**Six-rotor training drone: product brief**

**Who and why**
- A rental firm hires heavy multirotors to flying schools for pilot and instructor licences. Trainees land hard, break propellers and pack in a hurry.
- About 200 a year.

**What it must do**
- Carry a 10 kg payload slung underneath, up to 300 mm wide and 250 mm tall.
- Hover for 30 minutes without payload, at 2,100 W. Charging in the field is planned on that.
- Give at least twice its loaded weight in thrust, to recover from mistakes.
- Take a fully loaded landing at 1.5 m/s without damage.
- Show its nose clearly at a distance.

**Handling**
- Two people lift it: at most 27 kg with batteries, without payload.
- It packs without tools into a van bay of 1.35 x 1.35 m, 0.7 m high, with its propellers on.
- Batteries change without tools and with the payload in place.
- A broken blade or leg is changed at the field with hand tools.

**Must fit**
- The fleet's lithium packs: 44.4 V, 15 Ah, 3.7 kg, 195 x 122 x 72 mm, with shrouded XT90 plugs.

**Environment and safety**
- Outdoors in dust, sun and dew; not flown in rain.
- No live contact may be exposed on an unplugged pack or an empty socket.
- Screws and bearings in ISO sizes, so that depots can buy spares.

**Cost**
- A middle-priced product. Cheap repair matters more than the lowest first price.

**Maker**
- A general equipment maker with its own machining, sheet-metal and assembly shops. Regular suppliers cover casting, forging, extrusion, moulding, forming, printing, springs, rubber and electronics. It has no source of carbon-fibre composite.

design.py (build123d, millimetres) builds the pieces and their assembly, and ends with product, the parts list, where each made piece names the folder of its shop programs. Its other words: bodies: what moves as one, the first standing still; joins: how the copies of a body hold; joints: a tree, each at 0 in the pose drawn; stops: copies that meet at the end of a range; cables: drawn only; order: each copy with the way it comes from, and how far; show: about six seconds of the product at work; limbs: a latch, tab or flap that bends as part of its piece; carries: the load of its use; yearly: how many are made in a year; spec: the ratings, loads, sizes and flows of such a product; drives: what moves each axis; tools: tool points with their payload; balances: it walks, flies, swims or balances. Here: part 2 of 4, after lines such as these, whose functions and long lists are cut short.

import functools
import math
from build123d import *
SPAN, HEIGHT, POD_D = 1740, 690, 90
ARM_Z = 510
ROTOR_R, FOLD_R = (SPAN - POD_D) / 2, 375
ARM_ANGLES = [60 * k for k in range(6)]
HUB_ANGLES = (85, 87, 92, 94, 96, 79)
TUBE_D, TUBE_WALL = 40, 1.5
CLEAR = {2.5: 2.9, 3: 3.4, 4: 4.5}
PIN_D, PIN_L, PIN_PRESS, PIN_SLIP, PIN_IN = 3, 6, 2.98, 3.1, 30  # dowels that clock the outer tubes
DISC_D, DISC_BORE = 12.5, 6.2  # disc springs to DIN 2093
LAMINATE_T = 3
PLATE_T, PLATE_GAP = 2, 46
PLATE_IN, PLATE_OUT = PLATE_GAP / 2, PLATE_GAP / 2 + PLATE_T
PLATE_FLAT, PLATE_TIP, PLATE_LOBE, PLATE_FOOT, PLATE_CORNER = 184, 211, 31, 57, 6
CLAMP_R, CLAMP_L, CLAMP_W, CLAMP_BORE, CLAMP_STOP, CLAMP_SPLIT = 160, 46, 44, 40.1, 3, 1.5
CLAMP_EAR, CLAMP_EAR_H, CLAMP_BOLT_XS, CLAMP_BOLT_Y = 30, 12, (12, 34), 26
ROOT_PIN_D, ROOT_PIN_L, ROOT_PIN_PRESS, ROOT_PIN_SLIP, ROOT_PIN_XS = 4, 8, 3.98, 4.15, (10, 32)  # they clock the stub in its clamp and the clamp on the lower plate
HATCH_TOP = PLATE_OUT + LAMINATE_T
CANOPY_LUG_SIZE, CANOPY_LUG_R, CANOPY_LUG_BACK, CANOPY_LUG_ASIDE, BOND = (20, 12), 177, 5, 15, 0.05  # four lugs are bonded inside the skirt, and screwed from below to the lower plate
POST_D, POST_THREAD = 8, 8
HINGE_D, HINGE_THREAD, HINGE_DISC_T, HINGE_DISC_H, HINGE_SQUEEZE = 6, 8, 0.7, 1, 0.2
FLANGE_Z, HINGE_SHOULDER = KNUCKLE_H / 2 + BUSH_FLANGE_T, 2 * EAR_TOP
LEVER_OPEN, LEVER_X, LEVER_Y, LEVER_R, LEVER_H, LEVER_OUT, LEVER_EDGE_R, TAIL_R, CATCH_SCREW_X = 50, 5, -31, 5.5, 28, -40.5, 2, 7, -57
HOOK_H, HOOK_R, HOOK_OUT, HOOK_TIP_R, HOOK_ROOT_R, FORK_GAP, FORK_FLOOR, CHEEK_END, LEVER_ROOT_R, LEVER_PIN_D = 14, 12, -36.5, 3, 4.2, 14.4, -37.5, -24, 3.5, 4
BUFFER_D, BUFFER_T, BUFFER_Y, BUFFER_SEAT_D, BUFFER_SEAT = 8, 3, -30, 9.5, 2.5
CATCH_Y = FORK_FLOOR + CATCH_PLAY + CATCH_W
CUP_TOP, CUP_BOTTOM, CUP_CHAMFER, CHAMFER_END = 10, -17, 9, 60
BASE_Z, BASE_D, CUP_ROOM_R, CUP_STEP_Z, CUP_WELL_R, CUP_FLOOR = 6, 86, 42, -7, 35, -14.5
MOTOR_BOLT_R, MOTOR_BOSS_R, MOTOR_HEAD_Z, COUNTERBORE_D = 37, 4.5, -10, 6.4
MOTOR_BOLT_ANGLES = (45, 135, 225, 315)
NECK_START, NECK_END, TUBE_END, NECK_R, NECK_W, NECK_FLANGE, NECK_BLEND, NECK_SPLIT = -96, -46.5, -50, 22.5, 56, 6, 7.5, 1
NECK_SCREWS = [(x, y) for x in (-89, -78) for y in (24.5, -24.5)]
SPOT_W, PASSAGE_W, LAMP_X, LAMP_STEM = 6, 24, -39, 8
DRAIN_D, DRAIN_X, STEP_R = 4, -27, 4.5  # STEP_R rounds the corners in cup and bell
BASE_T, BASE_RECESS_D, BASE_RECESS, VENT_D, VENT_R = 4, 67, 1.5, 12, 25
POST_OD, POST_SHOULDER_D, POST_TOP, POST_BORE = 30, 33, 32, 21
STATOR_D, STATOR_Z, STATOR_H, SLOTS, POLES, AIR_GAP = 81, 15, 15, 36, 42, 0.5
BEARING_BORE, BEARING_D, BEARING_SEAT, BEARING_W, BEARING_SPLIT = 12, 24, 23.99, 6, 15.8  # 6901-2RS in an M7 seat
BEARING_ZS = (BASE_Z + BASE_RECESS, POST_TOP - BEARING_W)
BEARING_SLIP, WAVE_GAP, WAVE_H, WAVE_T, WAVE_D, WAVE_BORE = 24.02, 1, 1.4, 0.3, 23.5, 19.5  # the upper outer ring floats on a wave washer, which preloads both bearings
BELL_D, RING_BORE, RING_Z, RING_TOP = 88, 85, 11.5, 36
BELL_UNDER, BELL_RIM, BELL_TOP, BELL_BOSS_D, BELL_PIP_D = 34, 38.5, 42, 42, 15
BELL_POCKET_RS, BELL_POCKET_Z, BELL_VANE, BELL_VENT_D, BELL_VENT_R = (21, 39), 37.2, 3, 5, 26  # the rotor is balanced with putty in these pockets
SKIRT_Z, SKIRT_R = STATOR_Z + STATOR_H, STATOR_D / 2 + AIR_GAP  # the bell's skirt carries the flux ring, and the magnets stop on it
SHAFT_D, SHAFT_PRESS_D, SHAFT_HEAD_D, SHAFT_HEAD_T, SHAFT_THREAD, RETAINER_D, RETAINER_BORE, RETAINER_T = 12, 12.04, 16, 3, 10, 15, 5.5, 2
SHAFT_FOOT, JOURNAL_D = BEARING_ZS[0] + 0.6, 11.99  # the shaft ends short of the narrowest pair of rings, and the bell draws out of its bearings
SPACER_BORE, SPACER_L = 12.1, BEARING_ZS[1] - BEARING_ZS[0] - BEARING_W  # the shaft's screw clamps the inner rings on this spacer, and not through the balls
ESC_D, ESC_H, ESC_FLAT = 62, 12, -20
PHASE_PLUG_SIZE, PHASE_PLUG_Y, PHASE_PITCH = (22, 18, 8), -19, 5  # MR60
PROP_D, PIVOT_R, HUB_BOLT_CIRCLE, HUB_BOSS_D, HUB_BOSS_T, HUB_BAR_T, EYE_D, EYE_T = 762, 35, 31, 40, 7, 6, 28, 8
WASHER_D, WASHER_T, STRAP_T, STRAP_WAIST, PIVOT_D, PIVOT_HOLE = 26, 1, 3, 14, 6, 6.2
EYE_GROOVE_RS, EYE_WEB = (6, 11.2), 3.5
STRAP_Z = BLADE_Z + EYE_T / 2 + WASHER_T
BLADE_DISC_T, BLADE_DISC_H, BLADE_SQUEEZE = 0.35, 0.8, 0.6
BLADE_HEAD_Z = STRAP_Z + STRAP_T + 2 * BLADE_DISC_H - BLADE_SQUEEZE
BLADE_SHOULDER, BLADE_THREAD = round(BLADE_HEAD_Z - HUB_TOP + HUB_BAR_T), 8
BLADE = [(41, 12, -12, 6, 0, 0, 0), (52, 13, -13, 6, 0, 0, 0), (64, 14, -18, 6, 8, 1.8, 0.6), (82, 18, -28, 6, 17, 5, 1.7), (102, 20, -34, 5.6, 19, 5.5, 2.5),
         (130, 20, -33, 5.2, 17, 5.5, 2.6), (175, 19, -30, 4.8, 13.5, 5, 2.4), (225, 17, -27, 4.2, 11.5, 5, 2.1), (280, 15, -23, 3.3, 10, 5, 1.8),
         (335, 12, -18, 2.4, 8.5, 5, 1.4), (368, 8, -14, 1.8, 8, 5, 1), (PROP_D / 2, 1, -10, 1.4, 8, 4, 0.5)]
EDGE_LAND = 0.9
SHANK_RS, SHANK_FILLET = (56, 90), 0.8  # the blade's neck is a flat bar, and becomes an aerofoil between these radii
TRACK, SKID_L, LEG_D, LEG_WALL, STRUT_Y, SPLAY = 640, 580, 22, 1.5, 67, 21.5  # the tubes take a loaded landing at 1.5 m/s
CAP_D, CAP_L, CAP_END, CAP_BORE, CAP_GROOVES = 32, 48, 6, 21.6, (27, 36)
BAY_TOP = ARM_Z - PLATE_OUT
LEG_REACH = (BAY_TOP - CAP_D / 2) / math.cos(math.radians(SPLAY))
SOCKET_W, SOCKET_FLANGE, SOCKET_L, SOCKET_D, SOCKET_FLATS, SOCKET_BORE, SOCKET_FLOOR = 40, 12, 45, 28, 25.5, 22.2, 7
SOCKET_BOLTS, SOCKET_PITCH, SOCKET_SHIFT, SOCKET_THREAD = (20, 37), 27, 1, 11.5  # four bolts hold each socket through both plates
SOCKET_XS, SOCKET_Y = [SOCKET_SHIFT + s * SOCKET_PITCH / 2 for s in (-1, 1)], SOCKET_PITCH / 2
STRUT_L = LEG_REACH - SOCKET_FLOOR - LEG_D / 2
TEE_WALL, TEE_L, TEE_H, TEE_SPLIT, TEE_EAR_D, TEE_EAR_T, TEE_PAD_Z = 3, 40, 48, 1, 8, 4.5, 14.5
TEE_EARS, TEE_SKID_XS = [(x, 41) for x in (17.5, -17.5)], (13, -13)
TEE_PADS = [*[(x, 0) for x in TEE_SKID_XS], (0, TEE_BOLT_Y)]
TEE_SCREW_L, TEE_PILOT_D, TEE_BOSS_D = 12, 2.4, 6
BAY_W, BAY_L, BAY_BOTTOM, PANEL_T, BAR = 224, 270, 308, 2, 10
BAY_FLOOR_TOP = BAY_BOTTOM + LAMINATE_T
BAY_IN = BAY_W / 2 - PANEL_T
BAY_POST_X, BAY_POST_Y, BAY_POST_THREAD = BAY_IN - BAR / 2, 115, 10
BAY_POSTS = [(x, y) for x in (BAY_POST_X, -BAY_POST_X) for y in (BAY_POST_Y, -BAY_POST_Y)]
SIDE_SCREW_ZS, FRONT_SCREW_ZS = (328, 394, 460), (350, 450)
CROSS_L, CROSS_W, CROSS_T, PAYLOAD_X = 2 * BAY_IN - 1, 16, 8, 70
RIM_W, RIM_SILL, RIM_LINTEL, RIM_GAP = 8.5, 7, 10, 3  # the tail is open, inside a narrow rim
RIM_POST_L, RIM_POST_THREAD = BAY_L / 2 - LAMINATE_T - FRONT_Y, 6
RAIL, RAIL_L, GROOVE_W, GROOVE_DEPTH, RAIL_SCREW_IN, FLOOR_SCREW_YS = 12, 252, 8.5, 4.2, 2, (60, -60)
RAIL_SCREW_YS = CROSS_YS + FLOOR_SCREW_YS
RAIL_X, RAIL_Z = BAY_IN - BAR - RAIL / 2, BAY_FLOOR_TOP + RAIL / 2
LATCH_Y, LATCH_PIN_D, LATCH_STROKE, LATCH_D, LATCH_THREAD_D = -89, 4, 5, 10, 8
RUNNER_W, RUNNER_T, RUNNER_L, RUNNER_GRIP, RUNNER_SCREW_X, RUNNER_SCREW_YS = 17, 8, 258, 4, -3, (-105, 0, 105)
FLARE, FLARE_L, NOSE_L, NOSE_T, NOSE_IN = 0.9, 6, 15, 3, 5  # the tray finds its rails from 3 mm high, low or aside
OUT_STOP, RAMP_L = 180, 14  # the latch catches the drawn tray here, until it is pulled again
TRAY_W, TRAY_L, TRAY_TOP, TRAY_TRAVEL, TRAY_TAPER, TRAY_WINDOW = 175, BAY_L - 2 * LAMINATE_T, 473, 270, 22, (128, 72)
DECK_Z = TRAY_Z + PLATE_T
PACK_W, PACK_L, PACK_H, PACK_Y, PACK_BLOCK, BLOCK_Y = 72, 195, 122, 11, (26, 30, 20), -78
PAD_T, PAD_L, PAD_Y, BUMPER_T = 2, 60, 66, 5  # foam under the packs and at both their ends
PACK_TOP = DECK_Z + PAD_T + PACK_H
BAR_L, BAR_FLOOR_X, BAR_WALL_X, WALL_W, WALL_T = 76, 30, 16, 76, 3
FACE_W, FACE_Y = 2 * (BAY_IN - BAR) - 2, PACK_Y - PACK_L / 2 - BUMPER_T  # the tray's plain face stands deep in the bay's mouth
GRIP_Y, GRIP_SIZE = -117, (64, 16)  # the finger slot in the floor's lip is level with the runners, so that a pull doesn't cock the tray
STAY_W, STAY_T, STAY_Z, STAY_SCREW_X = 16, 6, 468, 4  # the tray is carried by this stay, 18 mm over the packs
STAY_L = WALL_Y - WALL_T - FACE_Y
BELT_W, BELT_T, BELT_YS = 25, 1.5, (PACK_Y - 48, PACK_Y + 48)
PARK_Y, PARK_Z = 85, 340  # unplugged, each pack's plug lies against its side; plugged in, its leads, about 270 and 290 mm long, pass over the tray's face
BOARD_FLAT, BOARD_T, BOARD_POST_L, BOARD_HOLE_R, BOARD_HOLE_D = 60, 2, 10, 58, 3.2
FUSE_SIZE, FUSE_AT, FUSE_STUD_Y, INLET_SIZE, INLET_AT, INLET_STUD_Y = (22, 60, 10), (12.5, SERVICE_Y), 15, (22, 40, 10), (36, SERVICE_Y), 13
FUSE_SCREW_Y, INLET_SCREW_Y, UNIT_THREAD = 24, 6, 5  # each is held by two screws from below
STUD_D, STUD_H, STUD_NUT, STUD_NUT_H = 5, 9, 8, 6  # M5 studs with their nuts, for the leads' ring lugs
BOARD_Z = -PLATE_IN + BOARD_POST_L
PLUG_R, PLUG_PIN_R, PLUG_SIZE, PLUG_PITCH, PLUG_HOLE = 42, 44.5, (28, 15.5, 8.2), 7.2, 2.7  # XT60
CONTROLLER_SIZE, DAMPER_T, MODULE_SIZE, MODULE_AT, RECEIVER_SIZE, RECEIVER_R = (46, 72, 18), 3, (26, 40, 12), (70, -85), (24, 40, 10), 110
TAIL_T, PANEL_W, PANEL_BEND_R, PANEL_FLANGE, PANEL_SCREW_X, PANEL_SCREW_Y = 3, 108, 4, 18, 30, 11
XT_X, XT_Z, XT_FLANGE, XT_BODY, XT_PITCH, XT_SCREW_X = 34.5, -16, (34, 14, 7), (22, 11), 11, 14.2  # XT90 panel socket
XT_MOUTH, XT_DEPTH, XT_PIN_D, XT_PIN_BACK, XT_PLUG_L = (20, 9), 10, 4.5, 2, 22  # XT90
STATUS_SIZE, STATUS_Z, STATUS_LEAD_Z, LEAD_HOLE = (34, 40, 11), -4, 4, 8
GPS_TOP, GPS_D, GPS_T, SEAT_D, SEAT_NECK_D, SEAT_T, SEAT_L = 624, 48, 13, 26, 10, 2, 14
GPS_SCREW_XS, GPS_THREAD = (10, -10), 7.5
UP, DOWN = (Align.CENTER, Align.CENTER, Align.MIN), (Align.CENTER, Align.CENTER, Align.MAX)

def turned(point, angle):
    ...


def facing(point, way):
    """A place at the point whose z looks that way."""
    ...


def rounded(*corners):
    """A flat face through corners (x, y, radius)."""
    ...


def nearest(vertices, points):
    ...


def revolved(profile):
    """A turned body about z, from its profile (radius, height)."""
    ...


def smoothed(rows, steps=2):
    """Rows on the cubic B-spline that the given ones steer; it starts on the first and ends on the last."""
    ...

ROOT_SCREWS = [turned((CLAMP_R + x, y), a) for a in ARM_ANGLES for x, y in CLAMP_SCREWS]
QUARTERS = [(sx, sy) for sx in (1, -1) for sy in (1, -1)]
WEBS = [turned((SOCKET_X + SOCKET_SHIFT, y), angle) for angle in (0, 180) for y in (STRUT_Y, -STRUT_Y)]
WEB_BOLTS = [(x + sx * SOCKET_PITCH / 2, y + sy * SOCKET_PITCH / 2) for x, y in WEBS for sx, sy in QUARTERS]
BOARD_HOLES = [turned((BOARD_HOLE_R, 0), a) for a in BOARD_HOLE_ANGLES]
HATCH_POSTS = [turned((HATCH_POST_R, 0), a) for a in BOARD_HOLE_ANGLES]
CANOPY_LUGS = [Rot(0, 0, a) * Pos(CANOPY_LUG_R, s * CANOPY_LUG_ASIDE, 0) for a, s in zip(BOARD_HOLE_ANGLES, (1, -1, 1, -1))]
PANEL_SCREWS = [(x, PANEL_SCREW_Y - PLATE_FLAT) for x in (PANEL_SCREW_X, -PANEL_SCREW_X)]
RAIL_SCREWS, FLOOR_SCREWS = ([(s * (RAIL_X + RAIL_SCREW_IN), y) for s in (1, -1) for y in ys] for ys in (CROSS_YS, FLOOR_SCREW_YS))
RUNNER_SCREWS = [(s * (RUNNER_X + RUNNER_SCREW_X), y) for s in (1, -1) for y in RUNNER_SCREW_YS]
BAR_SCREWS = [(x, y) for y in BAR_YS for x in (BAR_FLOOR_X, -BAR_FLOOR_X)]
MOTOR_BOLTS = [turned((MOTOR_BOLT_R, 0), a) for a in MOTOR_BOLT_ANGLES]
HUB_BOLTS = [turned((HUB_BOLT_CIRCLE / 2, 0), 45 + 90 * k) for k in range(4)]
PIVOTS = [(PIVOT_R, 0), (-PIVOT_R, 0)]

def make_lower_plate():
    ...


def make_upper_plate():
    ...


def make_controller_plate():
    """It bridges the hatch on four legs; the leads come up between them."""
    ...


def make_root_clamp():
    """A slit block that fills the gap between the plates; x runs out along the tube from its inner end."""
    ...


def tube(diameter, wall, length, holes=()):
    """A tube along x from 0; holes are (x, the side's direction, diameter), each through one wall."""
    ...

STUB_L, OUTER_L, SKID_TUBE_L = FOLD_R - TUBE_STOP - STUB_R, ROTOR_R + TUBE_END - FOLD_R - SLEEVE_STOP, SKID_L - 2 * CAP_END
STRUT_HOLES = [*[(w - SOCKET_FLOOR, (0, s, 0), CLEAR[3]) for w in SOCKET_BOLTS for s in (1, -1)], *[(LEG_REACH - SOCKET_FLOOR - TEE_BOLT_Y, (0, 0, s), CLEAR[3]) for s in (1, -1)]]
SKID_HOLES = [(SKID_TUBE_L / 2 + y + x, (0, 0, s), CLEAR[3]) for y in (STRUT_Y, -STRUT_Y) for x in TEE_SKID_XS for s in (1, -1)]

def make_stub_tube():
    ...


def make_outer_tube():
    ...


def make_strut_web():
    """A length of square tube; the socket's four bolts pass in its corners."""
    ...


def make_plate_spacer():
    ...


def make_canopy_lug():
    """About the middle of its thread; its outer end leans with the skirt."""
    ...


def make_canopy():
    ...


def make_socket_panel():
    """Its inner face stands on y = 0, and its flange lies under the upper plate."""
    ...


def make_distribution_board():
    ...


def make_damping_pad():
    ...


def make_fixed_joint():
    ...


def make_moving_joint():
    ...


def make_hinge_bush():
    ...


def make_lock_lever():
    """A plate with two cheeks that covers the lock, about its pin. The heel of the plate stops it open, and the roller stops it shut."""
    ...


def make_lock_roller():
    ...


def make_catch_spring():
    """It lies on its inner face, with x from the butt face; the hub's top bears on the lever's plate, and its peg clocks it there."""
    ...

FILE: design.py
# ---------------------------------------------------------------- motor pod
def neck_section(side):
    """Across the upper (1) or the lower (-1) half of the pod's tube clamp (y, z)."""
    with BuildSketch() as section:
        Circle(NECK_R)
        Rectangle(NECK_W, 2 * NECK_FLANGE)
        root = math.sqrt(NECK_R ** 2 - NECK_FLANGE ** 2)
        fillet(nearest(section.vertices(), [(a * root, b * NECK_FLANGE) for a, b in QUARTERS]), 5.5)
        with Locations((0, side * (NECK_SPLIT / 2 + NECK_R))):
            Rectangle(2 * NECK_W, 2 * NECK_R, mode=Mode.INTERSECT)
    return section.sketch


def cup_room(radius):
    """The room in the cup, with a boss for each motor screw."""
    with BuildSketch() as room:
        Circle(radius)
        reach = radius - STEP_R
        blend = math.degrees(math.acos((reach ** 2 + MOTOR_BOLT_R ** 2 - (STEP_R + MOTOR_BOSS_R) ** 2) / (2 * reach * MOTOR_BOLT_R)))
        for angle, bolt in zip(MOTOR_BOLT_ANGLES, MOTOR_BOLTS):
            left, right = (turned((reach, 0), angle + s * blend) for s in (1, -1))
            add(rounded(*[(*p, 0) for p in (bolt, right, turned((POD_D, 0), angle - blend), turned((POD_D, 0), angle + blend), left)]), mode=Mode.SUBTRACT)
            with Locations(left, right):
                Circle(STEP_R)
            with Locations(bolt):
                Circle(MOTOR_BOSS_R, mode=Mode.SUBTRACT)
    return room.sketch


def make_pod_housing():
    r, shoulder = POD_D / 2, CUP_BOTTOM + CUP_CHAMFER
    with BuildPart() as pod:
        with BuildSketch(Plane.XY.offset(CUP_BOTTOM)) as plan:
            Circle(r)
            with Locations((NECK_END - 10, 0)):
                Rectangle(r, NECK_W, align=(Align.MIN, Align.CENTER))
            root = -math.sqrt(r ** 2 - (NECK_W / 2) ** 2)
            fillet(nearest(plan.vertices(), [(root, NECK_W / 2), (root, -NECK_W / 2)]), NECK_BLEND)
        extrude(amount=-NECK_SPLIT / 2 - CUP_BOTTOM)
        split(bisect_by=Plane.YZ.offset(NECK_END))
        with Locations((0, 0, CUP_BOTTOM)):
            Cylinder(r, CUP_TOP - CUP_BOTTOM, align=UP)
        with BuildSketch(Plane.XZ.rotated((0, 0, CHAMFER_END - 180))):  # the bevel runs out before the neck
            add(rounded((r, shoulder, 0), (r - CUP_CHAMFER - 1, CUP_BOTTOM - 1, 0), (r + CUP_CHAMFER + 1, CUP_BOTTOM - 1, 0)))
        revolve(axis=Axis.Z, revolution_arc=360 - 2 * CHAMFER_END, mode=Mode.SUBTRACT)
        with Locations(*[turned((r, 0, shoulder), s * (180 - CHAMFER_END)) for s in (1, -1)]):
            Cone(CUP_CHAMFER + 0.98, 0, CUP_CHAMFER + 1, align=DOWN, mode=Mode.SUBTRACT)
        with BuildSketch(Plane.YZ.offset(NECK_START)):
            add(neck_section(-1))
        extrude(amount=NECK_END - NECK_START)
        with Locations(facing((NECK_START, 0, 0), (-1, 0, 0))):
            Hole(TUBE_D / 2, TUBE_END - NECK_START)
        with Locations((0, 0, CUP_TOP)):
            Hole(BASE_D / 2, CUP_TOP - BASE_Z)
        for radius, floor in ((CUP_ROOM_R, CUP_STEP_Z), (CUP_WELL_R, CUP_FLOOR)):
            with BuildSketch(Plane.XY.offset(floor)):
                add(cup_room(radius))
            extrude(amount=CUP_TOP - floor, mode=Mode.SUBTRACT)
        with Locations((TUBE_END, 0, CUP_FLOOR)):
            Box(r / 2, PASSAGE_W, POD_D, align=(Align.MIN, Align.CENTER, Align.MIN), mode=Mode.SUBTRACT)
        with Locations(*[facing((x, y, CUP_BOTTOM), (0, 0, -1)) for x, y in MOTOR_BOLTS]):
            CounterBoreHole(CLEAR[3] / 2, COUNTERBORE_D / 2, MOTOR_HEAD_Z - CUP_BOTTOM)
        with Locations(*NECK_SCREWS):
            Hole(1.5)
        with Locations((LAMP_X, 0, CUP_FLOOR)):
            Hole(LAMP_STEM / 2 + 0.05, CUP_FLOOR - CUP_BOTTOM)
        with Locations((DRAIN_X, 0, CUP_FLOOR)):
            Hole(DRAIN_D / 2, CUP_FLOOR - CUP_BOTTOM)
        with Locations((TUBE_END - PIN_IN, 0, 0)):
            Hole(PIN_PRESS / 2, NECK_R + 1)
    return pod.part


def make_pod_cap():
    with BuildPart() as cap:
        with BuildSketch(Plane.YZ.offset(NECK_START)):
            add(neck_section(1))
        extrude(amount=NECK_END - NECK_START)
        with Locations(facing((NECK_START, 0, 0), (-1, 0, 0))):
            Hole(TUBE_D / 2, TUBE_END - NECK_START)
        with BuildSketch(Plane.XY.offset(NECK_FLANGE - 1)):
            with Locations(*[(x, y + math.copysign(5, y)) for x, y in NECK_SCREWS]):
                SlotCenterToCenter(10, SPOT_W, rotation=90)
        extrude(amount=NECK_R, mode=Mode.SUBTRACT)
        with Locations(*NECK_SCREWS):
            Hole(CLEAR[3] / 2)
    return cap.part


def make_motor_base():
    rim, seat, slip, post = BASE_D / 2 - 0.05, BEARING_SEAT / 2, BEARING_SLIP / 2, POST_OD / 2
    low, high = BEARING_ZS[0], BEARING_ZS[1] - WAVE_GAP
    with BuildPart() as base:
        add(revolved([(BASE_RECESS_D / 2, BASE_Z), (rim - 0.5, BASE_Z), (rim, BASE_Z + 0.5), (rim, BASE_Z + BASE_T), (POST_SHOULDER_D / 2, BASE_Z + BASE_T),
                      (POST_SHOULDER_D / 2, STATOR_Z), (post, STATOR_Z), (post, POST_TOP - 0.5), (post - 0.5, POST_TOP),
                      (slip + 0.3, POST_TOP), (slip, POST_TOP - 0.3), (slip, high), (POST_BORE / 2, high), (POST_BORE / 2, low + BEARING_W), (seat, low + BEARING_W),
                      (seat, low + 0.3), (seat + 0.3, low), (BASE_RECESS_D / 2, low)]))
        with PolarLocations(VENT_R, 6):
            Hole(VENT_D / 2)
        with Locations(*MOTOR_BOLTS):
            Hole(1.5)
    return base.part


def bell_pocket():
    """One of six pockets under the bell; the vanes between them fan the stator."""
    with BuildSketch() as pocket:
        Circle(BELL_POCKET_RS[1])
        Circle(BELL_POCKET_RS[0], mode=Mode.SUBTRACT)
        apex = BELL_VANE / 2 / math.sin(math.radians(30))
        add(rounded((apex, 0, 0), *[(apex + x, y, 0) for x, y in (turned((BELL_D, 0), -30), turned((BELL_D, 0), 30))]), mode=Mode.INTERSECT)
        fillet(pocket.vertices().filter_by(lambda v: abs(v.Y) > 1), STEP_R)
    return pocket.sketch


def make_rotor_bell():
    r, spigot, bore = BELL_D / 2, RING_BORE / 2 - 0.03, SHAFT_D / 2
    with BuildPart() as bell:
        add(revolved([(bore, POST_TOP), (BELL_PIP_D / 2, POST_TOP), (BELL_PIP_D / 2, BELL_UNDER), (SKIRT_R, BELL_UNDER), (SKIRT_R, SKIRT_Z), (spigot - 0.4, SKIRT_Z), (spigot, SKIRT_Z + 0.4),
                      (spigot, RING_TOP), (r, RING_TOP), (r, BELL_RIM - 1), (r - 1, BELL_RIM), (BELL_BOSS_D / 2, BELL_TOP), (bore + 0.5, BELL_TOP), (bore, BELL_TOP - 0.5)]))
        with BuildSketch(Plane.XY.offset(BELL_UNDER)):
            with PolarLocations(0, 6):
                add(bell_pocket())
        extrude(amount=BELL_POCKET_Z - BELL_UNDER, mode=Mode.SUBTRACT)
        with PolarLocations(BELL_VENT_R, 6):
            Hole(BELL_VENT_D / 2)
        with Locations(*HUB_BOLTS):
            Hole(2)
    return bell.part


def make_flux_ring():
    r, bore = BELL_D / 2, RING_BORE / 2
    return revolved([(bore, RING_Z), (r, RING_Z), (r, RING_TOP), (bore + 0.3, RING_TOP), (bore, RING_TOP - 0.3)])


def make_rotor_shaft():
    r, press, head, top = JOURNAL_D / 2, SHAFT_PRESS_D / 2, SHAFT_HEAD_D / 2 - 0.02, BELL_TOP + SHAFT_HEAD_T
    with BuildPart() as shaft:
        add(revolved([(0, SHAFT_FOOT), (r - 0.5, SHAFT_FOOT), (r, SHAFT_FOOT + 0.5), (r, POST_TOP), (press, POST_TOP + 0.5), (press, BELL_TOP), (head, BELL_TOP),
                      (head, top - 0.5), (head - 0.5, top), (0, top)]))
        with Locations(facing((0, 0, SHAFT_FOOT), (0, 0, -1))):
            Hole(2.5, SHAFT_THREAD)
            Hole(2.1, SHAFT_THREAD + 3)
    return shaft.part


def make_bearing_spacer():
    return revolved([(SPACER_BORE / 2, 0), (RETAINER_D / 2, 0), (RETAINER_D / 2, SPACER_L), (SPACER_BORE / 2, SPACER_L)])


def make_shaft_retainer():
    return revolved([(RETAINER_BORE / 2, 0), (RETAINER_D / 2, 0), (RETAINER_D / 2, RETAINER_T), (RETAINER_BORE / 2, RETAINER_T)])


# ---------------------------------------------------------------- propeller
def make_hub():
    big, small = HUB_BOSS_D / 2, EYE_D / 2
    lean = math.degrees(math.acos((big - small) / PIVOT_R))
    (bx, by), (sx, sy) = turned((big, 0), lean), turned((small, 0), lean)
    with BuildPart() as hub:
        Cylinder(big, HUB_BOSS_T, align=UP)
        with BuildSketch(Plane.XY.offset(HUB_BOSS_T)):
            with BuildLine():
                CenterArc((PIVOT_R, 0), small, -lean, 2 * lean)
                Line((PIVOT_R + sx, sy), (bx, by))
                CenterArc((0, 0), big, lean, 180 - 2 * lean)
                Line((-bx, by), (-PIVOT_R - sx, sy))
                CenterArc((-PIVOT_R, 0), small, 180 - lean, 2 * lean)
                Line((-PIVOT_R - sx, -sy), (-bx, -by))
                CenterArc((0, 0), big, 180 + lean, 180 - 2 * lean)
                Line((bx, -by), (PIVOT_R + sx, -sy))
            make_face()
        extrude(amount=HUB_BAR_T)
        with Locations(facing((0, 0, 0), (0, 0, -1))):
            CounterSinkHole(SHAFT_HEAD_D / 2, SHAFT_HEAD_D / 2 + 0.4, counter_sink_angle=90)
        with Locations(*HUB_BOLTS):
            Hole(CLEAR[4] / 2)
        with Locations(*PIVOTS):
            Hole(PIVOT_D / 2)
    return hub.part


def make_hub_strap():
    with BuildPart() as strap:
        with BuildSketch() as plan:
            Rectangle(2 * PIVOT_R, STRAP_WAIST)
            with Locations(*PIVOTS):
                Circle(EYE_D / 2)
            fillet(plan.vertices().filter_by(lambda v: abs(abs(v.Y) - STRAP_WAIST / 2) < 0.01), 12)
        extrude(amount=STRAP_T)
        with Locations(*PIVOTS):
            Hole(PIVOT_D / 2)
    return strap.part


def make_blade_washer():
    return revolved([(PIVOT_HOLE / 2, 0), (WASHER_D / 2, 0), (WASHER_D / 2, WASHER_T), (PIVOT_HOLE / 2, WASHER_T)])


def camber_line(share, r, lead, trail, thick, angle, height, camber):
    """The point of a blade's section that lies so far from its leading edge, midway between its faces."""
    return Vector(r - PIVOT_R, lead + (trail - lead) * share, height - math.tan(math.radians(angle)) * (lead - trail) * share + 4 * camber * share * (1 - share))


def airfoil(*row):
    thick, points = row[3], []
    bar = min(1, max(0, (SHANK_RS[1] - row[0]) / (SHANK_RS[1] - SHANK_RS[0])))
    for k in range(-8, 9):
        s = (1 - math.cos(0.9 * math.pi * k / 8)) / (1 - math.cos(0.9 * math.pi))
        depth = (1 - bar) * 1.3 * math.sqrt(s) * (1 - s) * (thick - 0.4 * EDGE_LAND) + bar * math.sqrt(1 - (2 * s - 1) ** 4) * (thick - EDGE_LAND / 2) / 2 + EDGE_LAND / 2 * s
        points.append(camber_line(s, *row) + (0, 0, math.copysign(depth, k)))
    return Wire([Edge.make_spline(points, parameters=list(range(len(points)))), Edge.make_line(points[-1], points[0])])


@functools.cache
def make_ccw_blade():
    """About its pivot, along x."""
    with BuildPart() as blade:
        loft([Face(airfoil(*row)) for row in smoothed(BLADE)])
        with BuildSketch():
            Circle(EYE_D / 2)
        extrude(amount=EYE_T / 2, both=True, taper=2)
        neck = blade.edges().filter_by(GeomType.BSPLINE).filter_by(lambda edge: edge.length > EYE_T and abs((edge @ 0.5).length - EYE_D / 2) < 0.5)
        fillet(neck, SHANK_FILLET)
        with BuildSketch(Plane.XZ):
            inner, outer = EYE_GROOVE_RS
            add(rounded((inner, EYE_T / 2, 0), (inner + 0.2, EYE_WEB / 2, 0.6), (outer - 0.2, EYE_WEB / 2, 0.6), (outer, EYE_T / 2, 0)))
            mirror(about=Plane.XZ)
        revolve(axis=Axis.Z, mode=Mode.SUBTRACT)
        Hole(PIVOT_HOLE / 2)
    return blade.part


def make_cw_blade():
    with BuildPart() as blade:
        add(mirror(make_ccw_blade(), about=Plane.XZ, mode=Mode.PRIVATE))
    return blade.part


# ---------------------------------------------------------------- landing gear
SOCKET_SEAT = Plane.XY.rotated((0, SPLAY, 0))
SOCKET_HOLES = [SOCKET_SEAT.from_local_coords((x, y, 0)) for x in SOCKET_XS for y in (SOCKET_Y, -SOCKET_Y)]


def make_strut_socket():
    """Along the strut, which leaves toward -z; the face that meets the plate is slanted."""
    with BuildPart() as socket:
        with BuildSketch(Plane.XY.offset(-SOCKET_FLANGE)):
            RectangleRounded(SOCKET_W, SOCKET_W, 5)
        extrude(amount=SOCKET_W)
        split(bisect_by=SOCKET_SEAT, keep=Keep.BOTTOM)
        with BuildSketch(Plane.XY.offset(-SOCKET_L)):
            Circle(SOCKET_D / 2)
            Rectangle(SOCKET_W, SOCKET_FLATS, mode=Mode.INTERSECT)
        extrude(amount=SOCKET_L - SOCKET_FLANGE)
        with Locations(facing((0, 0, -SOCKET_L), (0, 0, -1))):
            CounterSinkHole(SOCKET_BORE / 2, SOCKET_BORE / 2 + 0.5, SOCKET_L - SOCKET_FLOOR, 90)
        with Locations(*[facing((0, 0, -w), (0, 1, 0)) for w in SOCKET_BOLTS]):
            Hole(CLEAR[3] / 2)
        with Locations(*[facing(point, SOCKET_SEAT.z_dir) for point in SOCKET_HOLES]):
            Hole(2, SOCKET_THREAD)
            Hole(1.65, SOCKET_THREAD + 2)
    return socket.part


def make_strut():
    return tube(LEG_D, LEG_WALL, STRUT_L, STRUT_HOLES)


def make_skid():
    return tube(LEG_D, LEG_WALL, SKID_TUBE_L, SKID_HOLES)


def tee_tubes(radius, past=0):
    """The skid along x and the strut along y, as one mitred body."""
    with BuildPart() as tubes:
        with BuildSketch(Plane.XZ):
            Circle(radius)
        extrude(amount=-TEE_H - past)
        for angle in (45, -45):
            split(bisect_by=Plane(origin=(0, 0, 0), z_dir=turned((0, 1, 0), angle)))
        with BuildSketch(Plane.YZ):
            Circle(radius)
        extrude(amount=TEE_L / 2 + past, both=True)
    return tubes.part


def make_tee_shell():
    """One of two like shells; x runs along the skid and y up the strut."""
    r, half, parting = LEG_D / 2 + TEE_WALL, TEE_L / 2, Plane.XY.offset(TEE_SPLIT / 2)
    with BuildPart() as shell:
        add(tee_tubes(r))
        with BuildSketch(parting):  # draft on the three mouths
            add(rounded((half, -r - 2, 0), (half, TEE_H, 0), (-half, TEE_H, 0), (-half, -r - 2, 0)))
        extrude(amount=r + 1, taper=1.5, mode=Mode.INTERSECT)
        with BuildSketch(parting):
            with Locations((0, TEE_EARS[0][1])):
                SlotCenterToCenter(2 * TEE_EARS[0][0], TEE_EAR_D)
        extrude(amount=TEE_EAR_T - TEE_SPLIT / 2, taper=2)
        with Locations(*[(x, y, TEE_PAD_Z) for x, y in TEE_PADS]):
            Cone(TEE_EAR_D / 2 + 0.5, TEE_EAR_D / 2, TEE_WALL, align=DOWN)
        with Locations((*TEE_EARS[0], TEE_EAR_T)):  # each shell's screw forms its thread in the other's boss
            Cone(TEE_BOSS_D / 2 + 0.2, TEE_BOSS_D / 2, TEE_SCREW_L - 2 * TEE_EAR_T, align=UP)
            Hole(TEE_PILOT_D / 2)
        add(tee_tubes(LEG_D / 2, past=2), mode=Mode.SUBTRACT)
        with Locations(TEE_EARS[1], *TEE_PADS):
            Hole(CLEAR[3] / 2)
    return shell.part


def make_skid_cap():
    """The closed end stands on z = 0."""
    r, bore = CAP_D / 2, CAP_BORE / 2
    grooves = [corner for z in CAP_GROOVES for corner in ((r, z - 1.5, 0), (r - 1.5, z - 0.7, 0), (r - 1.5, z + 0.7, 0), (r, z + 1.5, 0))]
    with BuildPart() as cap:
        with BuildSketch(Plane.XZ):
            add(rounded((0, 0, 0), (r, 0, 3), *grooves, (r, CAP_L - 5, 2), (r - 3, CAP_L, 0), (bore + 0.6, CAP_L, 0), (bore, CAP_L - 1, 0), (bore, CAP_END, 0), (0, CAP_END, 0)))
        revolve(axis=Axis.Z)
    return cap.part


# ---------------------------------------------------------------- battery bay: panels lie flat, with heights above the floor as y
def flat_panel(x, y0, y1, thickness, holes, windows=()):
    """x wide, from y0 to y1; holes are {diameter: points}, windows (x, y, width, height, radius)."""
    with BuildPart() as panel:
        with BuildSketch():
            with Locations((0, (y0 + y1) / 2)):
                RectangleRounded(x, y1 - y0, 2)
            for wx, wy, width, height, radius in windows:
                with Locations((wx, wy)):
                    RectangleRounded(width, height, radius, mode=Mode.SUBTRACT)
        extrude(amount=thickness)
        for size, points in holes.items():
            with Locations(*points):
                Hole(size / 2)
    return panel.part


SIDE_SCREWS = [(y, z) for y in (BAY_POST_Y, -BAY_POST_Y) for z in SIDE_SCREW_ZS]
FRONT_SCREWS = [(x, z) for x in (BAY_POST_X, -BAY_POST_X) for z in FRONT_SCREW_ZS]
WALL_SCREWS = [(x, DECK_Z + BAR / 2) for x in (BAR_WALL_X, -BAR_WALL_X)]
STAY_SCREWS = [(x, STAY_Z) for x in (STAY_SCREW_X, -STAY_SCREW_X)]


def make_bay_side():
    return flat_panel(BAY_L, BAY_BOTTOM, BAY_TOP, PANEL_T, {CLEAR[3]: SIDE_SCREWS, LATCH_D + 1: [(LATCH_Y, RAIL_Z)]})


def make_bay_front():
    vents = [(x, 405, 56, 96, 12) for x in (-66, 0, 66)]
    return flat_panel(2 * BAY_IN - 0.5, DECK_Z + BAR + 2, BAY_TOP - 8, PANEL_T, {CLEAR[3]: FRONT_SCREWS}, vents)


def make_bay_floor():
    """It lies between the cross bars and keeps the rails apart."""
    windows, end = [(0, y, 160, 80, 20) for y in (49, -49)], BAY_POST_Y - CROSS_W / 2 - 0.5
    return flat_panel(2 * BAY_IN, -end, end, PANEL_T, {CLEAR[3]: FLOOR_SCREWS}, windows)


CROSS_HOLES = [(s * x, d) for s in (1, -1) for x, d in ((BAY_POST_X, CLEAR[4]), (RAIL_X + RAIL_SCREW_IN, CLEAR[3]))]

def make_cross_bar():
    with BuildPart() as bar:
        Box(CROSS_L, CROSS_W, CROSS_T)
        for x, d in CROSS_HOLES:
            with Locations((x, 0)):
                Hole(d / 2)
        with Locations((PAYLOAD_X, 0), (-PAYLOAD_X, 0)):
            Hole(2)
    return bar.part


def make_tray_floor():
    """Its front corners are tapered to find the gap between the rails, and two ears at the tail stop it on their ends."""
    x, y, ear, stop = TRAY_W / 2, TRAY_L / 2, FACE_W / 2, -RAIL_L / 2
    right = [(ear, -y, 2), (ear, stop, 0), (x, stop, 0.5), (x, y - TRAY_TAPER, 5), (x - NOSE_IN, y, 3)]
    with BuildPart() as floor:
        with BuildSketch():
            add(rounded(*right, *[(-u, v, r) for u, v, r in reversed(right)]))
            with Locations((0, GRIP_Y)):
                SlotOverall(*GRIP_SIZE, mode=Mode.SUBTRACT)
            with Locations(*[(s * (PACK_W + 2), belt) for s in (1, -1) for belt in BELT_YS]):
                RectangleRounded(5, BELT_W + 5, 2.2, mode=Mode.SUBTRACT)
            with Locations((0, PACK_Y)):
                RectangleRounded(*TRAY_WINDOW, 12, mode=Mode.SUBTRACT)
        extrude(amount=PLATE_T)
        with Locations(*RUNNER_SCREWS, *BAR_SCREWS):
            Hole(CLEAR[3] / 2)
    return floor.part


def make_bay_rim():
    sill, lintel = BAY_FLOOR_TOP, BAY_TOP - RIM_LINTEL
    mouth = (0, (sill + lintel) / 2, 2 * (BAY_IN - RIM_W), lintel - sill, 4)
    return flat_panel(2 * BAY_IN - 0.5, sill - RIM_SILL, BAY_TOP - RIM_GAP, LAMINATE_T, {CLEAR[3]: FRONT_SCREWS}, [mouth])


def make_tray_face():
    return flat_panel(FACE_W, DECK_Z + 0.5, TRAY_TOP, LAMINATE_T, {CLEAR[3]: WALL_SCREWS + STAY_SCREWS})


def make_tray_wall():
    vent = (0, 402, 50, 116, 12)
    return flat_panel(WALL_W, DECK_Z, TRAY_TOP, WALL_T, {CLEAR[3]: WALL_SCREWS + STAY_SCREWS}, [vent])


def make_tray_stay():
    with BuildPart() as stay:
        with BuildSketch():
            RectangleRounded(STAY_W, STAY_T, 2)
        extrude(amount=STAY_L)
        with Locations(*[facing((x, 0, z), (0, 0, s)) for z, s in ((STAY_L, 1), (0, -1)) for x, _ in STAY_SCREWS]):
            Hole(1.5, POST_THREAD)
            Hole(1.25, POST_THREAD + 2)
    return stay.part


def make_battery_pad():
    return flat_panel(2 * PACK_W - 4, -PAD_L / 2, PAD_L / 2, PAD_T, {})


def make_bumper_pad():
    return flat_panel(WALL_W, DECK_Z, PACK_TOP, BUMPER_T, {})


def make_bay_post():
    length = BAY_TOP - BAY_FLOOR_TOP
    with BuildPart() as post:
        Box(BAR, BAR, length, align=UP)
        with Locations(facing((0, 0, length), (0, 0, 1)), facing((0, 0, 0), (0, 0, -1))):
            Hole(2, BAY_POST_THREAD)
            Hole(1.65, BAY_POST_THREAD + 3)
        with Locations(*[facing((0, 0, z - BAY_FLOOR_TOP), (1, 0, 0)) for z in SIDE_SCREW_ZS], *[facing((0, 0, z - BAY_FLOOR_TOP), (0, 1, 0)) for z in FRONT_SCREW_ZS]):
            Hole(1.5)
    return post.part


def make_slide_rail():
    """The right one, about its middle; the groove opens toward -x, and is flared at the tail. The left one is the same, turned over."""
    end, flank = RAIL_L / 2, GROOVE_W / 2
    with BuildPart() as rail:
        Box(RAIL, RAIL_L, RAIL)
        with BuildSketch(Plane.YZ.offset(-RAIL / 2)):
            add(rounded((end, flank, 0), (FLARE_L - end, flank, 0), (-end, flank + FLARE, 0), (-end, -flank - FLARE, 0), (FLARE_L - end, -flank, 0), (end, -flank, 0)))
        extrude(amount=GROOVE_DEPTH, mode=Mode.SUBTRACT)
        with Locations(*[(RAIL_SCREW_IN, y) for y in RAIL_SCREW_YS]):
            Hole(1.5)
        with Locations(facing((0, LATCH_Y, 0), (1, 0, 0))):
            Hole(LATCH_THREAD_D / 2)
    return rail.part


def runner_side():
    """The runner from the side (y, z), with its tapered nose."""
    y, z = RUNNER_L / 2, RUNNER_T / 2
    return rounded((-y, -z, 0), (y - NOSE_L, -z, 0), (y, -NOSE_T / 2, 0), (y, NOSE_T / 2, 0), (y - NOSE_L, z, 0), (-y, z, 0))


def make_tray_runner():
    """The right one, about its middle. The latch drops into the notch at home, and into the saw tooth at the out-stop, whose ramp lifts it again on the way in."""
    x, y, notch, catch = RUNNER_W / 2, RUNNER_L / 2, LATCH_PIN_D + 1, LATCH_Y + OUT_STOP + LATCH_PIN_D / 2
    root = x - LATCH_STROKE - 1.5
    with BuildPart() as runner:
        with BuildSketch():
            add(rounded((-x, -y, 2), (x, -y, 2), (x, catch - notch - RAMP_L, 5), (root, catch - notch, 2.1), (root, catch, 2.1), (x, catch, 0),
                        (x, y - NOSE_L, 5), (x - NOSE_IN, y, 2), (-x, y, 2)))
            with Locations((x, LATCH_Y)):
                SlotCenterToCenter(2 * LATCH_STROKE - 1, notch, mode=Mode.SUBTRACT)
        extrude(amount=RUNNER_T / 2, both=True)
        with BuildSketch(Plane.YZ):
            add(runner_side())
        extrude(amount=x, both=True, mode=Mode.INTERSECT)
        with Locations(*[(RUNNER_SCREW_X, y) for y in RUNNER_SCREW_YS]):
            Hole(1.5)
    return runner.part


def make_tray_bar():
    with BuildPart() as bar:
        Box(BAR_L, BAR, BAR)
        with Locations(*[(x, 0) for x in (BAR_FLOOR_X, -BAR_FLOOR_X)], *[facing((x, 0, 0), (0, 1, 0)) for x, _ in WALL_SCREWS]):
            Hole(1.5)
    return bar.part


# ---------------------------------------------------------------- bought parts
KEY = {2.5: 2, 3: 2.5, 4: 3, 5: 4}


def keyed(profile, top, key, depth):
    with BuildPart() as screw:
        add(revolved(profile))
        with BuildSketch(Plane.XY.offset(top)):
            RegularPolygon(key / 2, 6, major_radius=False)
        extrude(amount=-depth, mode=Mode.SUBTRACT)
    return screw.part


def shank(d, length):
    return [(0, -length), (0.38 * d, -length), (d / 2, 0.12 * d - length), (d / 2, 0)]


def make_cap_screw(d, length):
    r = {2.5: 4.5, 3: 5.5, 4: 7}[d] / 2
    return keyed([*shank(d, length), (r, 0), (r, 0.9 * d), (0.9 * r, d), (0, d)], d, KEY[d], 0.55 * d)


def make_button_screw(d, length):
    r, high = 0.95 * d, 0.55 * d
    return keyed([*shank(d, length), (r, 0), (r, 0.15 * high), (0.9 * r, 0.4 * high), (0.42 * r, high), (0, high)], high, KEY[d] - d / 5, 0.6 * high)


def make_shoulder_screw(shoulder, thread, head_d, head_t):
    """A 6 mm f9 shoulder with an M5 end."""
    r, head = 2.985, head_d / 2
    return keyed([*shank(5, shoulder + thread)[:3], (2.5, -shoulder), (r - 0.2, -shoulder), (r, 0.2 - shoulder), (r, 0), (head, 0), (head, head_t - 0.5), (head - 0.5, head_t), (0, head_t)],
                 head_t, 3, 0.6 * head_t)


def make_lock_nut(d):
    flats, body, high = {3: (5.5, 2.4, 4), 4: (7, 3.2, 5), 5: (8, 4.7, 6.2)}[d]
    with BuildPart() as nut:
        with BuildSketch():
            RegularPolygon(flats / 2, 6, major_radius=False)
        extrude(amount=body)
        with Locations((0, 0, body)):
            Cone(0.47 * flats, 0.4 * flats, high - body, align=UP)
        Hole(d / 2)
    return nut.part


def make_dowel(d, length):
    return revolved([(0, 0), (0.4 * d, 0), (d / 2, 0.1 * d), (d / 2, length - 0.1 * d), (0.4 * d, length), (0, length)])


def make_ring(bore, outside, width):
    return revolved([(bore / 2, 0), (outside / 2, 0), (outside / 2, width), (bore / 2, width)])


def make_buffer():
    return revolved([(0, 0), (BUFFER_D / 2, 0), (BUFFER_D / 2, BUFFER_T), (0, BUFFER_T)])


def make_disc_spring(thickness, height):
    """At its free height, small end down."""
    bore, r = DISC_BORE / 2, DISC_D / 2
    return revolved([(bore, 0), (r, height - thickness), (r, height), (bore, thickness)])


def make_wave_washer():
    """About its middle plane; it is higher than its gap."""
    step, rise = 5.4, (WAVE_H - WAVE_T) / 2
    with BuildPart() as washer:
        with BuildSketch(Plane.XZ):
            with BuildLine():
                for z in (WAVE_T / 2, -WAVE_T / 2):
                    for k in range(-2, 3):
                        SagittaArc(((k - 0.5) * step, z), ((k + 0.5) * step, z), rise * (-1) ** k)
                for x in (2.5 * step, -2.5 * step):
                    Line((x, WAVE_T / 2), (x, -WAVE_T / 2))
            make_face()
        extrude(amount=WAVE_D, both=True)
        Cylinder(WAVE_D / 2, 2 * WAVE_H, mode=Mode.INTERSECT)
        Hole(WAVE_BORE / 2)
    return washer.part


def make_grommet(hole, bore, panel):
    r, lip = hole / 2, hole / 2 + 2
    return revolved([(bore / 2, -1.5), (lip - 1, -1.5), (lip, 0), (r, 0), (r, panel), (lip, panel), (lip - 1, panel + 1.5), (bore / 2, panel + 1.5)])


def make_case(size, corner=4):
    with BuildPart() as case:
        with BuildSketch():
            RectangleRounded(size[0], size[1], corner)
        extrude(amount=size[2])
        chamfer(case.edges().group_by(Axis.Z)[-1], corner / 4)
    return case.part


def make_stud_unit(size, stud_y, screw_y):
    """A fuse holder or an inlet module, with two studs that look up and two threaded inserts in its base."""
    with BuildPart() as unit:
        add(make_case(size))
        with Locations((0, stud_y, size[2]), (0, -stud_y, size[2])):
            Cylinder(STUD_D / 2, STUD_H, align=UP)
        with BuildSketch(Plane.XY.offset(size[2])):
            with Locations((0, stud_y), (0, -stud_y)):
                RegularPolygon(STUD_NUT / 2, 6, major_radius=False)
        extrude(amount=STUD_NUT_H)
        with Locations(*[facing((0, y, 0), (0, 0, -1)) for y in (screw_y, -screw_y)]):
            Hole(1.5, UNIT_THREAD)
    return unit.part


def make_board_post():
    with BuildPart() as post:
        with BuildSketch():
            RegularPolygon(2.75, 6, major_radius=False)
        extrude(amount=BOARD_POST_L)
        Hole(1.5)
    return post.part


def make_rim_post():
    with BuildPart() as post:
        with BuildSketch():
            RegularPolygon(2.75, 6, major_radius=False)
        extrude(amount=RIM_POST_L)
        Cylinder(1.5, RIM_POST_THREAD, align=DOWN)
        with Locations((0, 0, RIM_POST_L)):
            Hole(1.5, RIM_POST_THREAD)
    return post.part


def make_stator():
    r = STATOR_D / 2
    with BuildPart() as stator:
        with BuildSketch(Plane.XY.offset(STATOR_Z)):
            Circle(r)
            Circle(r - 1.2, mode=Mode.SUBTRACT)
            with PolarLocations(r, SLOTS, 180 / SLOTS):
                Rectangle(4, 1.6, mode=Mode.SUBTRACT)
            with PolarLocations(r - 6.5, SLOTS):
                Rectangle(12, 2.4)
            Circle(r - 11.2)
            with PolarLocations(21.5, 12, 15):
                Circle(4, mode=Mode.SUBTRACT)
            Circle(POST_OD / 2 + 0.02, mode=Mode.SUBTRACT)
        extrude(amount=STATOR_H)
        with Locations((0, 0, STATOR_Z + STATOR_H / 2)), PolarLocations(r - 6, SLOTS):
            Box(8.4, 4.9, STATOR_H + 5)
    return stator.part


def make_magnet_ring():
    bore = STATOR_D / 2 + AIR_GAP
    with BuildPart() as magnets:
        with BuildSketch(Plane.XY.offset(STATOR_Z)):
            Circle(RING_BORE / 2 - 0.03)
            Circle(bore, mode=Mode.SUBTRACT)
            with PolarLocations(bore, POLES):
                Rectangle(2, 1.2, mode=Mode.SUBTRACT)
        extrude(amount=STATOR_H)
    return magnets.part


def make_speed_controller():
    with BuildPart() as esc:
        Cylinder(ESC_D / 2, ESC_H, align=UP)
        split(bisect_by=Plane.YZ.offset(ESC_FLAT))
    return esc.part


def make_pod_lamp():
    with BuildPart() as lamp:
        with BuildSketch(Plane.XZ):
            add(rounded((0, 7, 0), (0, -11, 0), (7, -11, 6), (7, 0, 0), (LAMP_STEM / 2, 0, 0), (LAMP_STEM / 2, 7, 0)))
        revolve(axis=Axis.Z)
    return lamp.part


def make_gps():
    r = GPS_D / 2
    with BuildPart() as gps:
        with BuildSketch(Plane.XZ):
            add(rounded((0, 0, 0), (r - 4, 0, 3), (r + 0.5, 6, 2), (r - 9, GPS_T, 12), (0, GPS_T, 0)))
        revolve(axis=Axis.Z)
        with Locations(*[facing((x, 0, 0), (0, 0, -1)) for x in GPS_SCREW_XS]):
            Hole(1.25, GPS_THREAD)
    return gps.part


XT_POLES = [(XT_PITCH / 2, 0), (-XT_PITCH / 2, 0)]


def xt_key(play=0):
    """The XT90's keyed outline; minus lies at its round end, toward +x."""
    x, y = (size / 2 - play for size in XT_MOUTH)
    return rounded((x, y, 4), (-x, y, 1), (-x, -y, 1), (x, -y, 4))


def make_power_socket():
    """Its flange stands on z = 0, and its mouth looks toward +z; the pins end inside the mouth."""
    mouth = XT_DEPTH + 1
    with BuildPart() as socket:
        with BuildSketch():
            RectangleRounded(*XT_FLANGE[:2], 4)
        extrude(amount=XT_FLANGE[2])
        with BuildSketch(Plane.XY.offset(-14)):
            RectangleRounded(*XT_BODY, 2.5)
        extrude(amount=14 + mouth)
        with BuildSketch(Plane.XY.offset(mouth)):
            add(xt_key())
        extrude(amount=-XT_DEPTH, mode=Mode.SUBTRACT)
        with Locations(*[(x, y, mouth - XT_DEPTH) for x, y in XT_POLES]):
            Cylinder(XT_PIN_D / 2, XT_DEPTH - XT_PIN_BACK, align=UP)
        with Locations(*[(x, 0, XT_FLANGE[2]) for x in (XT_SCREW_X, -XT_SCREW_X)]):
            CounterBoreHole(CLEAR[2.5] / 2, 2.4, 2, XT_FLANGE[2])
    return socket.part


def make_battery_plug():
    """The XT90's female half, which shrouds the pack's live contacts; its leads enter at z = 0."""
    with BuildPart() as plug:
        with BuildSketch():
            RectangleRounded(*XT_BODY, 2.5)
        extrude(amount=XT_PLUG_L)
        with BuildSketch(Plane.XY.offset(XT_PLUG_L)):
            add(xt_key(0.1))
            with Locations(*XT_POLES):
                Circle(XT_PIN_D / 2, mode=Mode.SUBTRACT)
        extrude(amount=XT_DEPTH - 0.5)
    return plug.part


LENS_SIZE, LENS_Y = (26, 14, 2), 10


def make_status_lamp():
    with BuildPart() as lamp:
        add(make_case(STATUS_SIZE, 2))
        with Locations((0, LENS_Y, STATUS_SIZE[2])):
            Box(*LENS_SIZE, align=DOWN, mode=Mode.SUBTRACT)
    return lamp.part


def make_status_lens():
    with BuildPart() as lens:
        with Locations((0, LENS_Y, STATUS_SIZE[2])):
            Box(*LENS_SIZE, align=DOWN)
    return lens.part


def make_battery_pack():
    with BuildPart() as pack:
        Box(PACK_W, PACK_L, PACK_H, align=UP)
        fillet(pack.edges(), 4)
        with Locations((0, BLOCK_Y, PACK_H)):
            add(make_case(PACK_BLOCK))
    return pack.part


def make_battery_belt():
    """It runs round both packs and under the tray's floor."""
    high = PLATE_T + PAD_T + PACK_H
    with BuildPart() as belt:
        with BuildSketch(Plane.XZ):
            for grow, mode in ((BELT_T, Mode.ADD), (0, Mode.SUBTRACT)):
                x = PACK_W + grow
                add(rounded((x, -grow, 0.2 + grow), (x, high + grow, 4 + grow), (-x, high + grow, 4 + grow), (-x, -grow, 0.2 + grow)), mode=mode)
        extrude(amount=BELT_W / 2, both=True)
    return belt.part


LATCH_THREAD_L, LATCH_BODY_L = RAIL - GROOVE_DEPTH - 0.8, BAR + PANEL_T + 1


def make_latch_body():
    bore = LATCH_PIN_D / 2 + 0.03
    return revolved([(bore, -LATCH_THREAD_L), (LATCH_THREAD_D / 2, -LATCH_THREAD_L), (LATCH_THREAD_D / 2, 0), (LATCH_D / 2, 0), (LATCH_D / 2, LATCH_BODY_L), (bore, LATCH_BODY_L),
                     (bore, 4 + LATCH_STROKE), (3.6, 4 + LATCH_STROKE), (3.6, 2), (bore, 2)])


def make_latch_pin():
    r, tip = LATCH_PIN_D / 2, -RAIL
    return revolved([(0, tip), (r - 0.4, tip), (r, tip + 0.4), (r, 2), (3.5, 2), (3.5, 4), (r, 4), (r, LATCH_BODY_L), (4.5, LATCH_BODY_L), (4.5, LATCH_BODY_L + 3),
                     (6.5, LATCH_BODY_L + 5), (6.5, LATCH_BODY_L + 7), (5, LATCH_BODY_L + 8), (0, LATCH_BODY_L + 8)])


# ---------------------------------------------------------------- places
BODY = Pos(0, 0, ARM_Z)
ARMS = [BODY * Rot(0, 0, angle) for angle in ARM_ANGLES]
JOINTS = [arm * Pos(FOLD_R, 0, 0) for arm in ARMS]
LEVERS = [joint * Pos(LEVER_X, LEVER_Y, 0) for joint in JOINTS]
CATCHES = [joint * Pos(0, CATCH_Y, 0) * Plane.XZ.location for joint in JOINTS]
PODS = [arm * Pos(ROTOR_R, 0, 0) for arm in ARMS]
ROTORS = [pod * Rot(0, 0, angle) for pod, angle in zip(PODS, HUB_ANGLES)]
ROOTS = [[rotor * Rot(0, 0, angle) * Pos(PIVOT_R, 0, 0) for angle in (0, 180)] for rotor in ROTORS]
SIDES = [Rot(0, 0, angle) for angle in (0, 180)]
LEGS = [side * Pos(TRACK / 2, 0, CAP_D / 2) * Rot(0, -SPLAY, 0) for side in SIDES]
SOCKETS = [leg * Pos(0, y, LEG_REACH) for leg in LEGS for y in (STRUT_Y, -STRUT_Y)]
TEES = [leg * Pos(0, y, 0) * Plane.YZ.location for leg in LEGS for y in (STRUT_Y, -STRUT_Y)]
TAIL = BODY * Pos(0, -PLATE_FLAT - TAIL_T, 0) * Plane.XZ.location
LATCH = facing((RAIL_X + RAIL / 2, LATCH_Y, RAIL_Z), (1, 0, 0))
OVER = Rot(180, 0, 0)
HALVES = [Pos(), Rot(0, 180, 0)]
CLAMPS = [arm * Pos(CLAMP_R, 0, 0) for arm in ARMS]
BLADE_DISCS = [Pos(0, 0, (STRAP_Z + STRAP_T + BLADE_HEAD_Z) / 2) * half * Pos(0, 0, -BLADE_DISC_H) for half in HALVES]
PARKS = [Location(Plane(origin=(s * (PACK_W + XT_BODY[1] / 2), PARK_Y, PARK_Z), x_dir=(0, 0, -1), z_dir=(0, 1, 0))) for s in (1, -1)]


def upright(y):
    """For a flat panel that stands across the bay, with its thickness from y toward the tail."""
    return Pos(0, y, 0) * Plane.XZ.location


if __name__ == "__main__":
    root_clamp, stub_tube, outer_tube, plate_spacer, canopy_lug = make_root_clamp(), make_stub_tube(), make_outer_tube(), make_plate_spacer(), make_canopy_lug()
    fixed_joint, moving_joint, hinge_bush, lock_lever, lock_roller = make_fixed_joint(), make_moving_joint(), make_hinge_bush(), make_lock_lever(), make_lock_roller()
    catch_spring, pod_housing, pod_cap, motor_base, rotor_bell = make_catch_spring(), make_pod_housing(), make_pod_cap(), make_motor_base(), make_rotor_bell()
    flux_ring, rotor_shaft, shaft_retainer, hub, hub_strap = make_flux_ring(), make_rotor_shaft(), make_shaft_retainer(), make_hub(), make_hub_strap()
    blade_washer, cw_blade, ccw_blade = make_blade_washer(), make_cw_blade(), make_ccw_blade()
    strut_socket, strut, skid, tee_shell, skid_cap = make_strut_socket(), make_strut(), make_skid(), make_tee_shell(), make_skid_cap()
    bay_post, bay_side, slide_rail, tray_runner, tray_bar = make_bay_post(), make_bay_side(), make_slide_rail(), make_tray_runner(), make_tray_bar()
    battery_pad, bumper_pad, battery_pack, battery_belt = make_battery_pad(), make_bumper_pad(), make_battery_pack(), make_battery_belt()
    stator, magnet_ring, speed_controller, pod_lamp = make_stator(), make_magnet_ring(), make_speed_controller(), make_pod_lamp()
    inner_ring, outer_ring = make_ring(BEARING_BORE, BEARING_SPLIT, BEARING_W), make_ring(BEARING_SPLIT + 0.2, BEARING_D, BEARING_W)
    strut_web, bearing_spacer = make_strut_web(), make_bearing_spacer()
    hinge_screw, blade_bolt = make_shoulder_screw(HINGE_SHOULDER, HINGE_THREAD, 12, 2.5), make_shoulder_screw(BLADE_SHOULDER, BLADE_THREAD, 12, 2.5)
    hinge_spring, blade_spring, wave_washer = make_disc_spring(HINGE_DISC_T, HINGE_DISC_H), make_disc_spring(BLADE_DISC_T, BLADE_DISC_H), make_wave_washer()
    buffer, cross_bar, rim_post, root_pin = make_buffer(), make_cross_bar(), make_rim_post(), make_dowel(ROOT_PIN_D, ROOT_PIN_L)
    cap, button, nut = functools.cache(make_cap_screw), functools.cache(make_button_screw), functools.cache(make_lock_nut)
    lever_pin, tube_pin, board_post, arm_plug = make_dowel(LEVER_PIN_D, LEVER_H), make_dowel(PIN_D, PIN_L), make_board_post(), make_case(PLUG_SIZE, 2)
    power_socket, battery_plug = make_power_socket(), make_battery_plug()
    main_fuse, inlet_module = make_stud_unit(FUSE_SIZE, FUSE_STUD_Y, FUSE_SCREW_Y), make_stud_unit(INLET_SIZE, INLET_STUD_Y, INLET_SCREW_Y)
    phase_grommet, phase_plug = make_grommet(VENT_D, 8, BASE_T - BASE_RECESS), make_case(PHASE_PLUG_SIZE, 2)
    assembly = Compound(children=[
        BODY * Pos(0, 0, -PLATE_OUT) * make_lower_plate(),  # Lower plate-1
        BODY * Pos(0, 0, PLATE_IN) * make_upper_plate(),  # Upper plate-1
        *[clamp * root_clamp for clamp in CLAMPS],  # Root clamp
        *[clamp * Pos(x, CLAMP_BOLT_Y, CLAMP_EAR_H / 2) * cap(4, 12) for clamp in CLAMPS for x in CLAMP_BOLT_XS],  # Clamp bolt
        *[clamp * Pos(x, 0, -PLATE_OUT) * root_pin for clamp in CLAMPS for x in ROOT_PIN_XS],  # Root pin
        *[BODY * Pos(x, y, 0) * side * Pos(0, 0, PLATE_OUT) * button(4, 8) for side in (OVER, Pos()) for x, y in ROOT_SCREWS],  # Root screw
        *[BODY * Pos(x, y, 0) * strut_web for x, y in WEBS],  # Strut web
        *[BODY * Pos(x, y, PLATE_OUT) * cap(4, 60) for x, y in WEB_BOLTS],  # Web bolt
        *[BODY * Pos(x, y, -PLATE_IN) * plate_spacer for x, y in HATCH_POSTS],  # Plate spacer
        *[BODY * Pos(x, y, -PLATE_OUT) * OVER * button(3, 8) for x, y in HATCH_POSTS],  # Spacer screw
        BODY * Pos(0, 0, PLATE_OUT) * make_controller_plate(),  # Controller plate-1
        *[BODY * Pos(x, y, HATCH_TOP) * button(3, 12) for x, y in HATCH_POSTS],  # Hatch screw
        *[BODY * Pos(x, y, -PLATE_IN) * cap(4, 10) for x, y in BAY_POSTS],  # Plate screw
        BODY * make_canopy(),  # Canopy-1
        *[BODY * lug * Pos(0, 0, CANOPY_LUG_SIZE[1] / 2 - PLATE_IN) * canopy_lug for lug in CANOPY_LUGS],  # Canopy lug
        *[BODY * lug * Pos(0, 0, -PLATE_OUT) * OVER * button(3, 10) for lug in CANOPY_LUGS],  # Canopy screw
        *[BODY * Pos(x, y, -PLATE_IN) * board_post for x, y in BOARD_HOLES],  # Board post
        *[BODY * Pos(x, y, -PLATE_OUT) * OVER * button(3, 6) for x, y in BOARD_HOLES],  # Board post screw
        BODY * Pos(0, 0, BOARD_Z) * make_distribution_board(),  # Distribution board-1
        *[BODY * Pos(x, y, BOARD_Z + BOARD_T) * button(3, 6) for x, y in BOARD_HOLES],  # Board screw
        *[arm * Pos(PLUG_R + PLUG_SIZE[0] / 2, 0, BOARD_Z + BOARD_T) * arm_plug for arm in ARMS],  # Arm plug
        BODY * Pos(0, 0, HATCH_TOP) * make_damping_pad(),  # Damping pad-1
        BODY * Pos(0, 0, HATCH_TOP + DAMPER_T) * make_case(CONTROLLER_SIZE),  # Flight controller-1
        BODY * Pos(*MODULE_AT, PLATE_OUT) * make_case(MODULE_SIZE),  # Power module-1
        BODY * Pos(0, RECEIVER_R, PLATE_OUT) * make_case(RECEIVER_SIZE),  # Radio receiver-1
        BODY * Pos(0, -PLATE_FLAT, 0) * make_socket_panel(),  # Socket panel-1
        *[BODY * Pos(x, y, PLATE_OUT) * button(3, 6) for x, y in PANEL_SCREWS],  # Panel screw
        *[TAIL * Pos(0, XT_Z, 0) * side * Pos(-XT_X, 0, 0) * power_socket for side in SIDES],  # Power socket
        *[BODY * Pos(s * FUSE_AT[0], FUSE_AT[1], -PLATE_IN) * main_fuse for s in (1, -1)],  # Main fuse
        *[BODY * Pos(s * INLET_AT[0], INLET_AT[1], -PLATE_IN) * inlet_module for s in (1, -1)],  # Inlet module
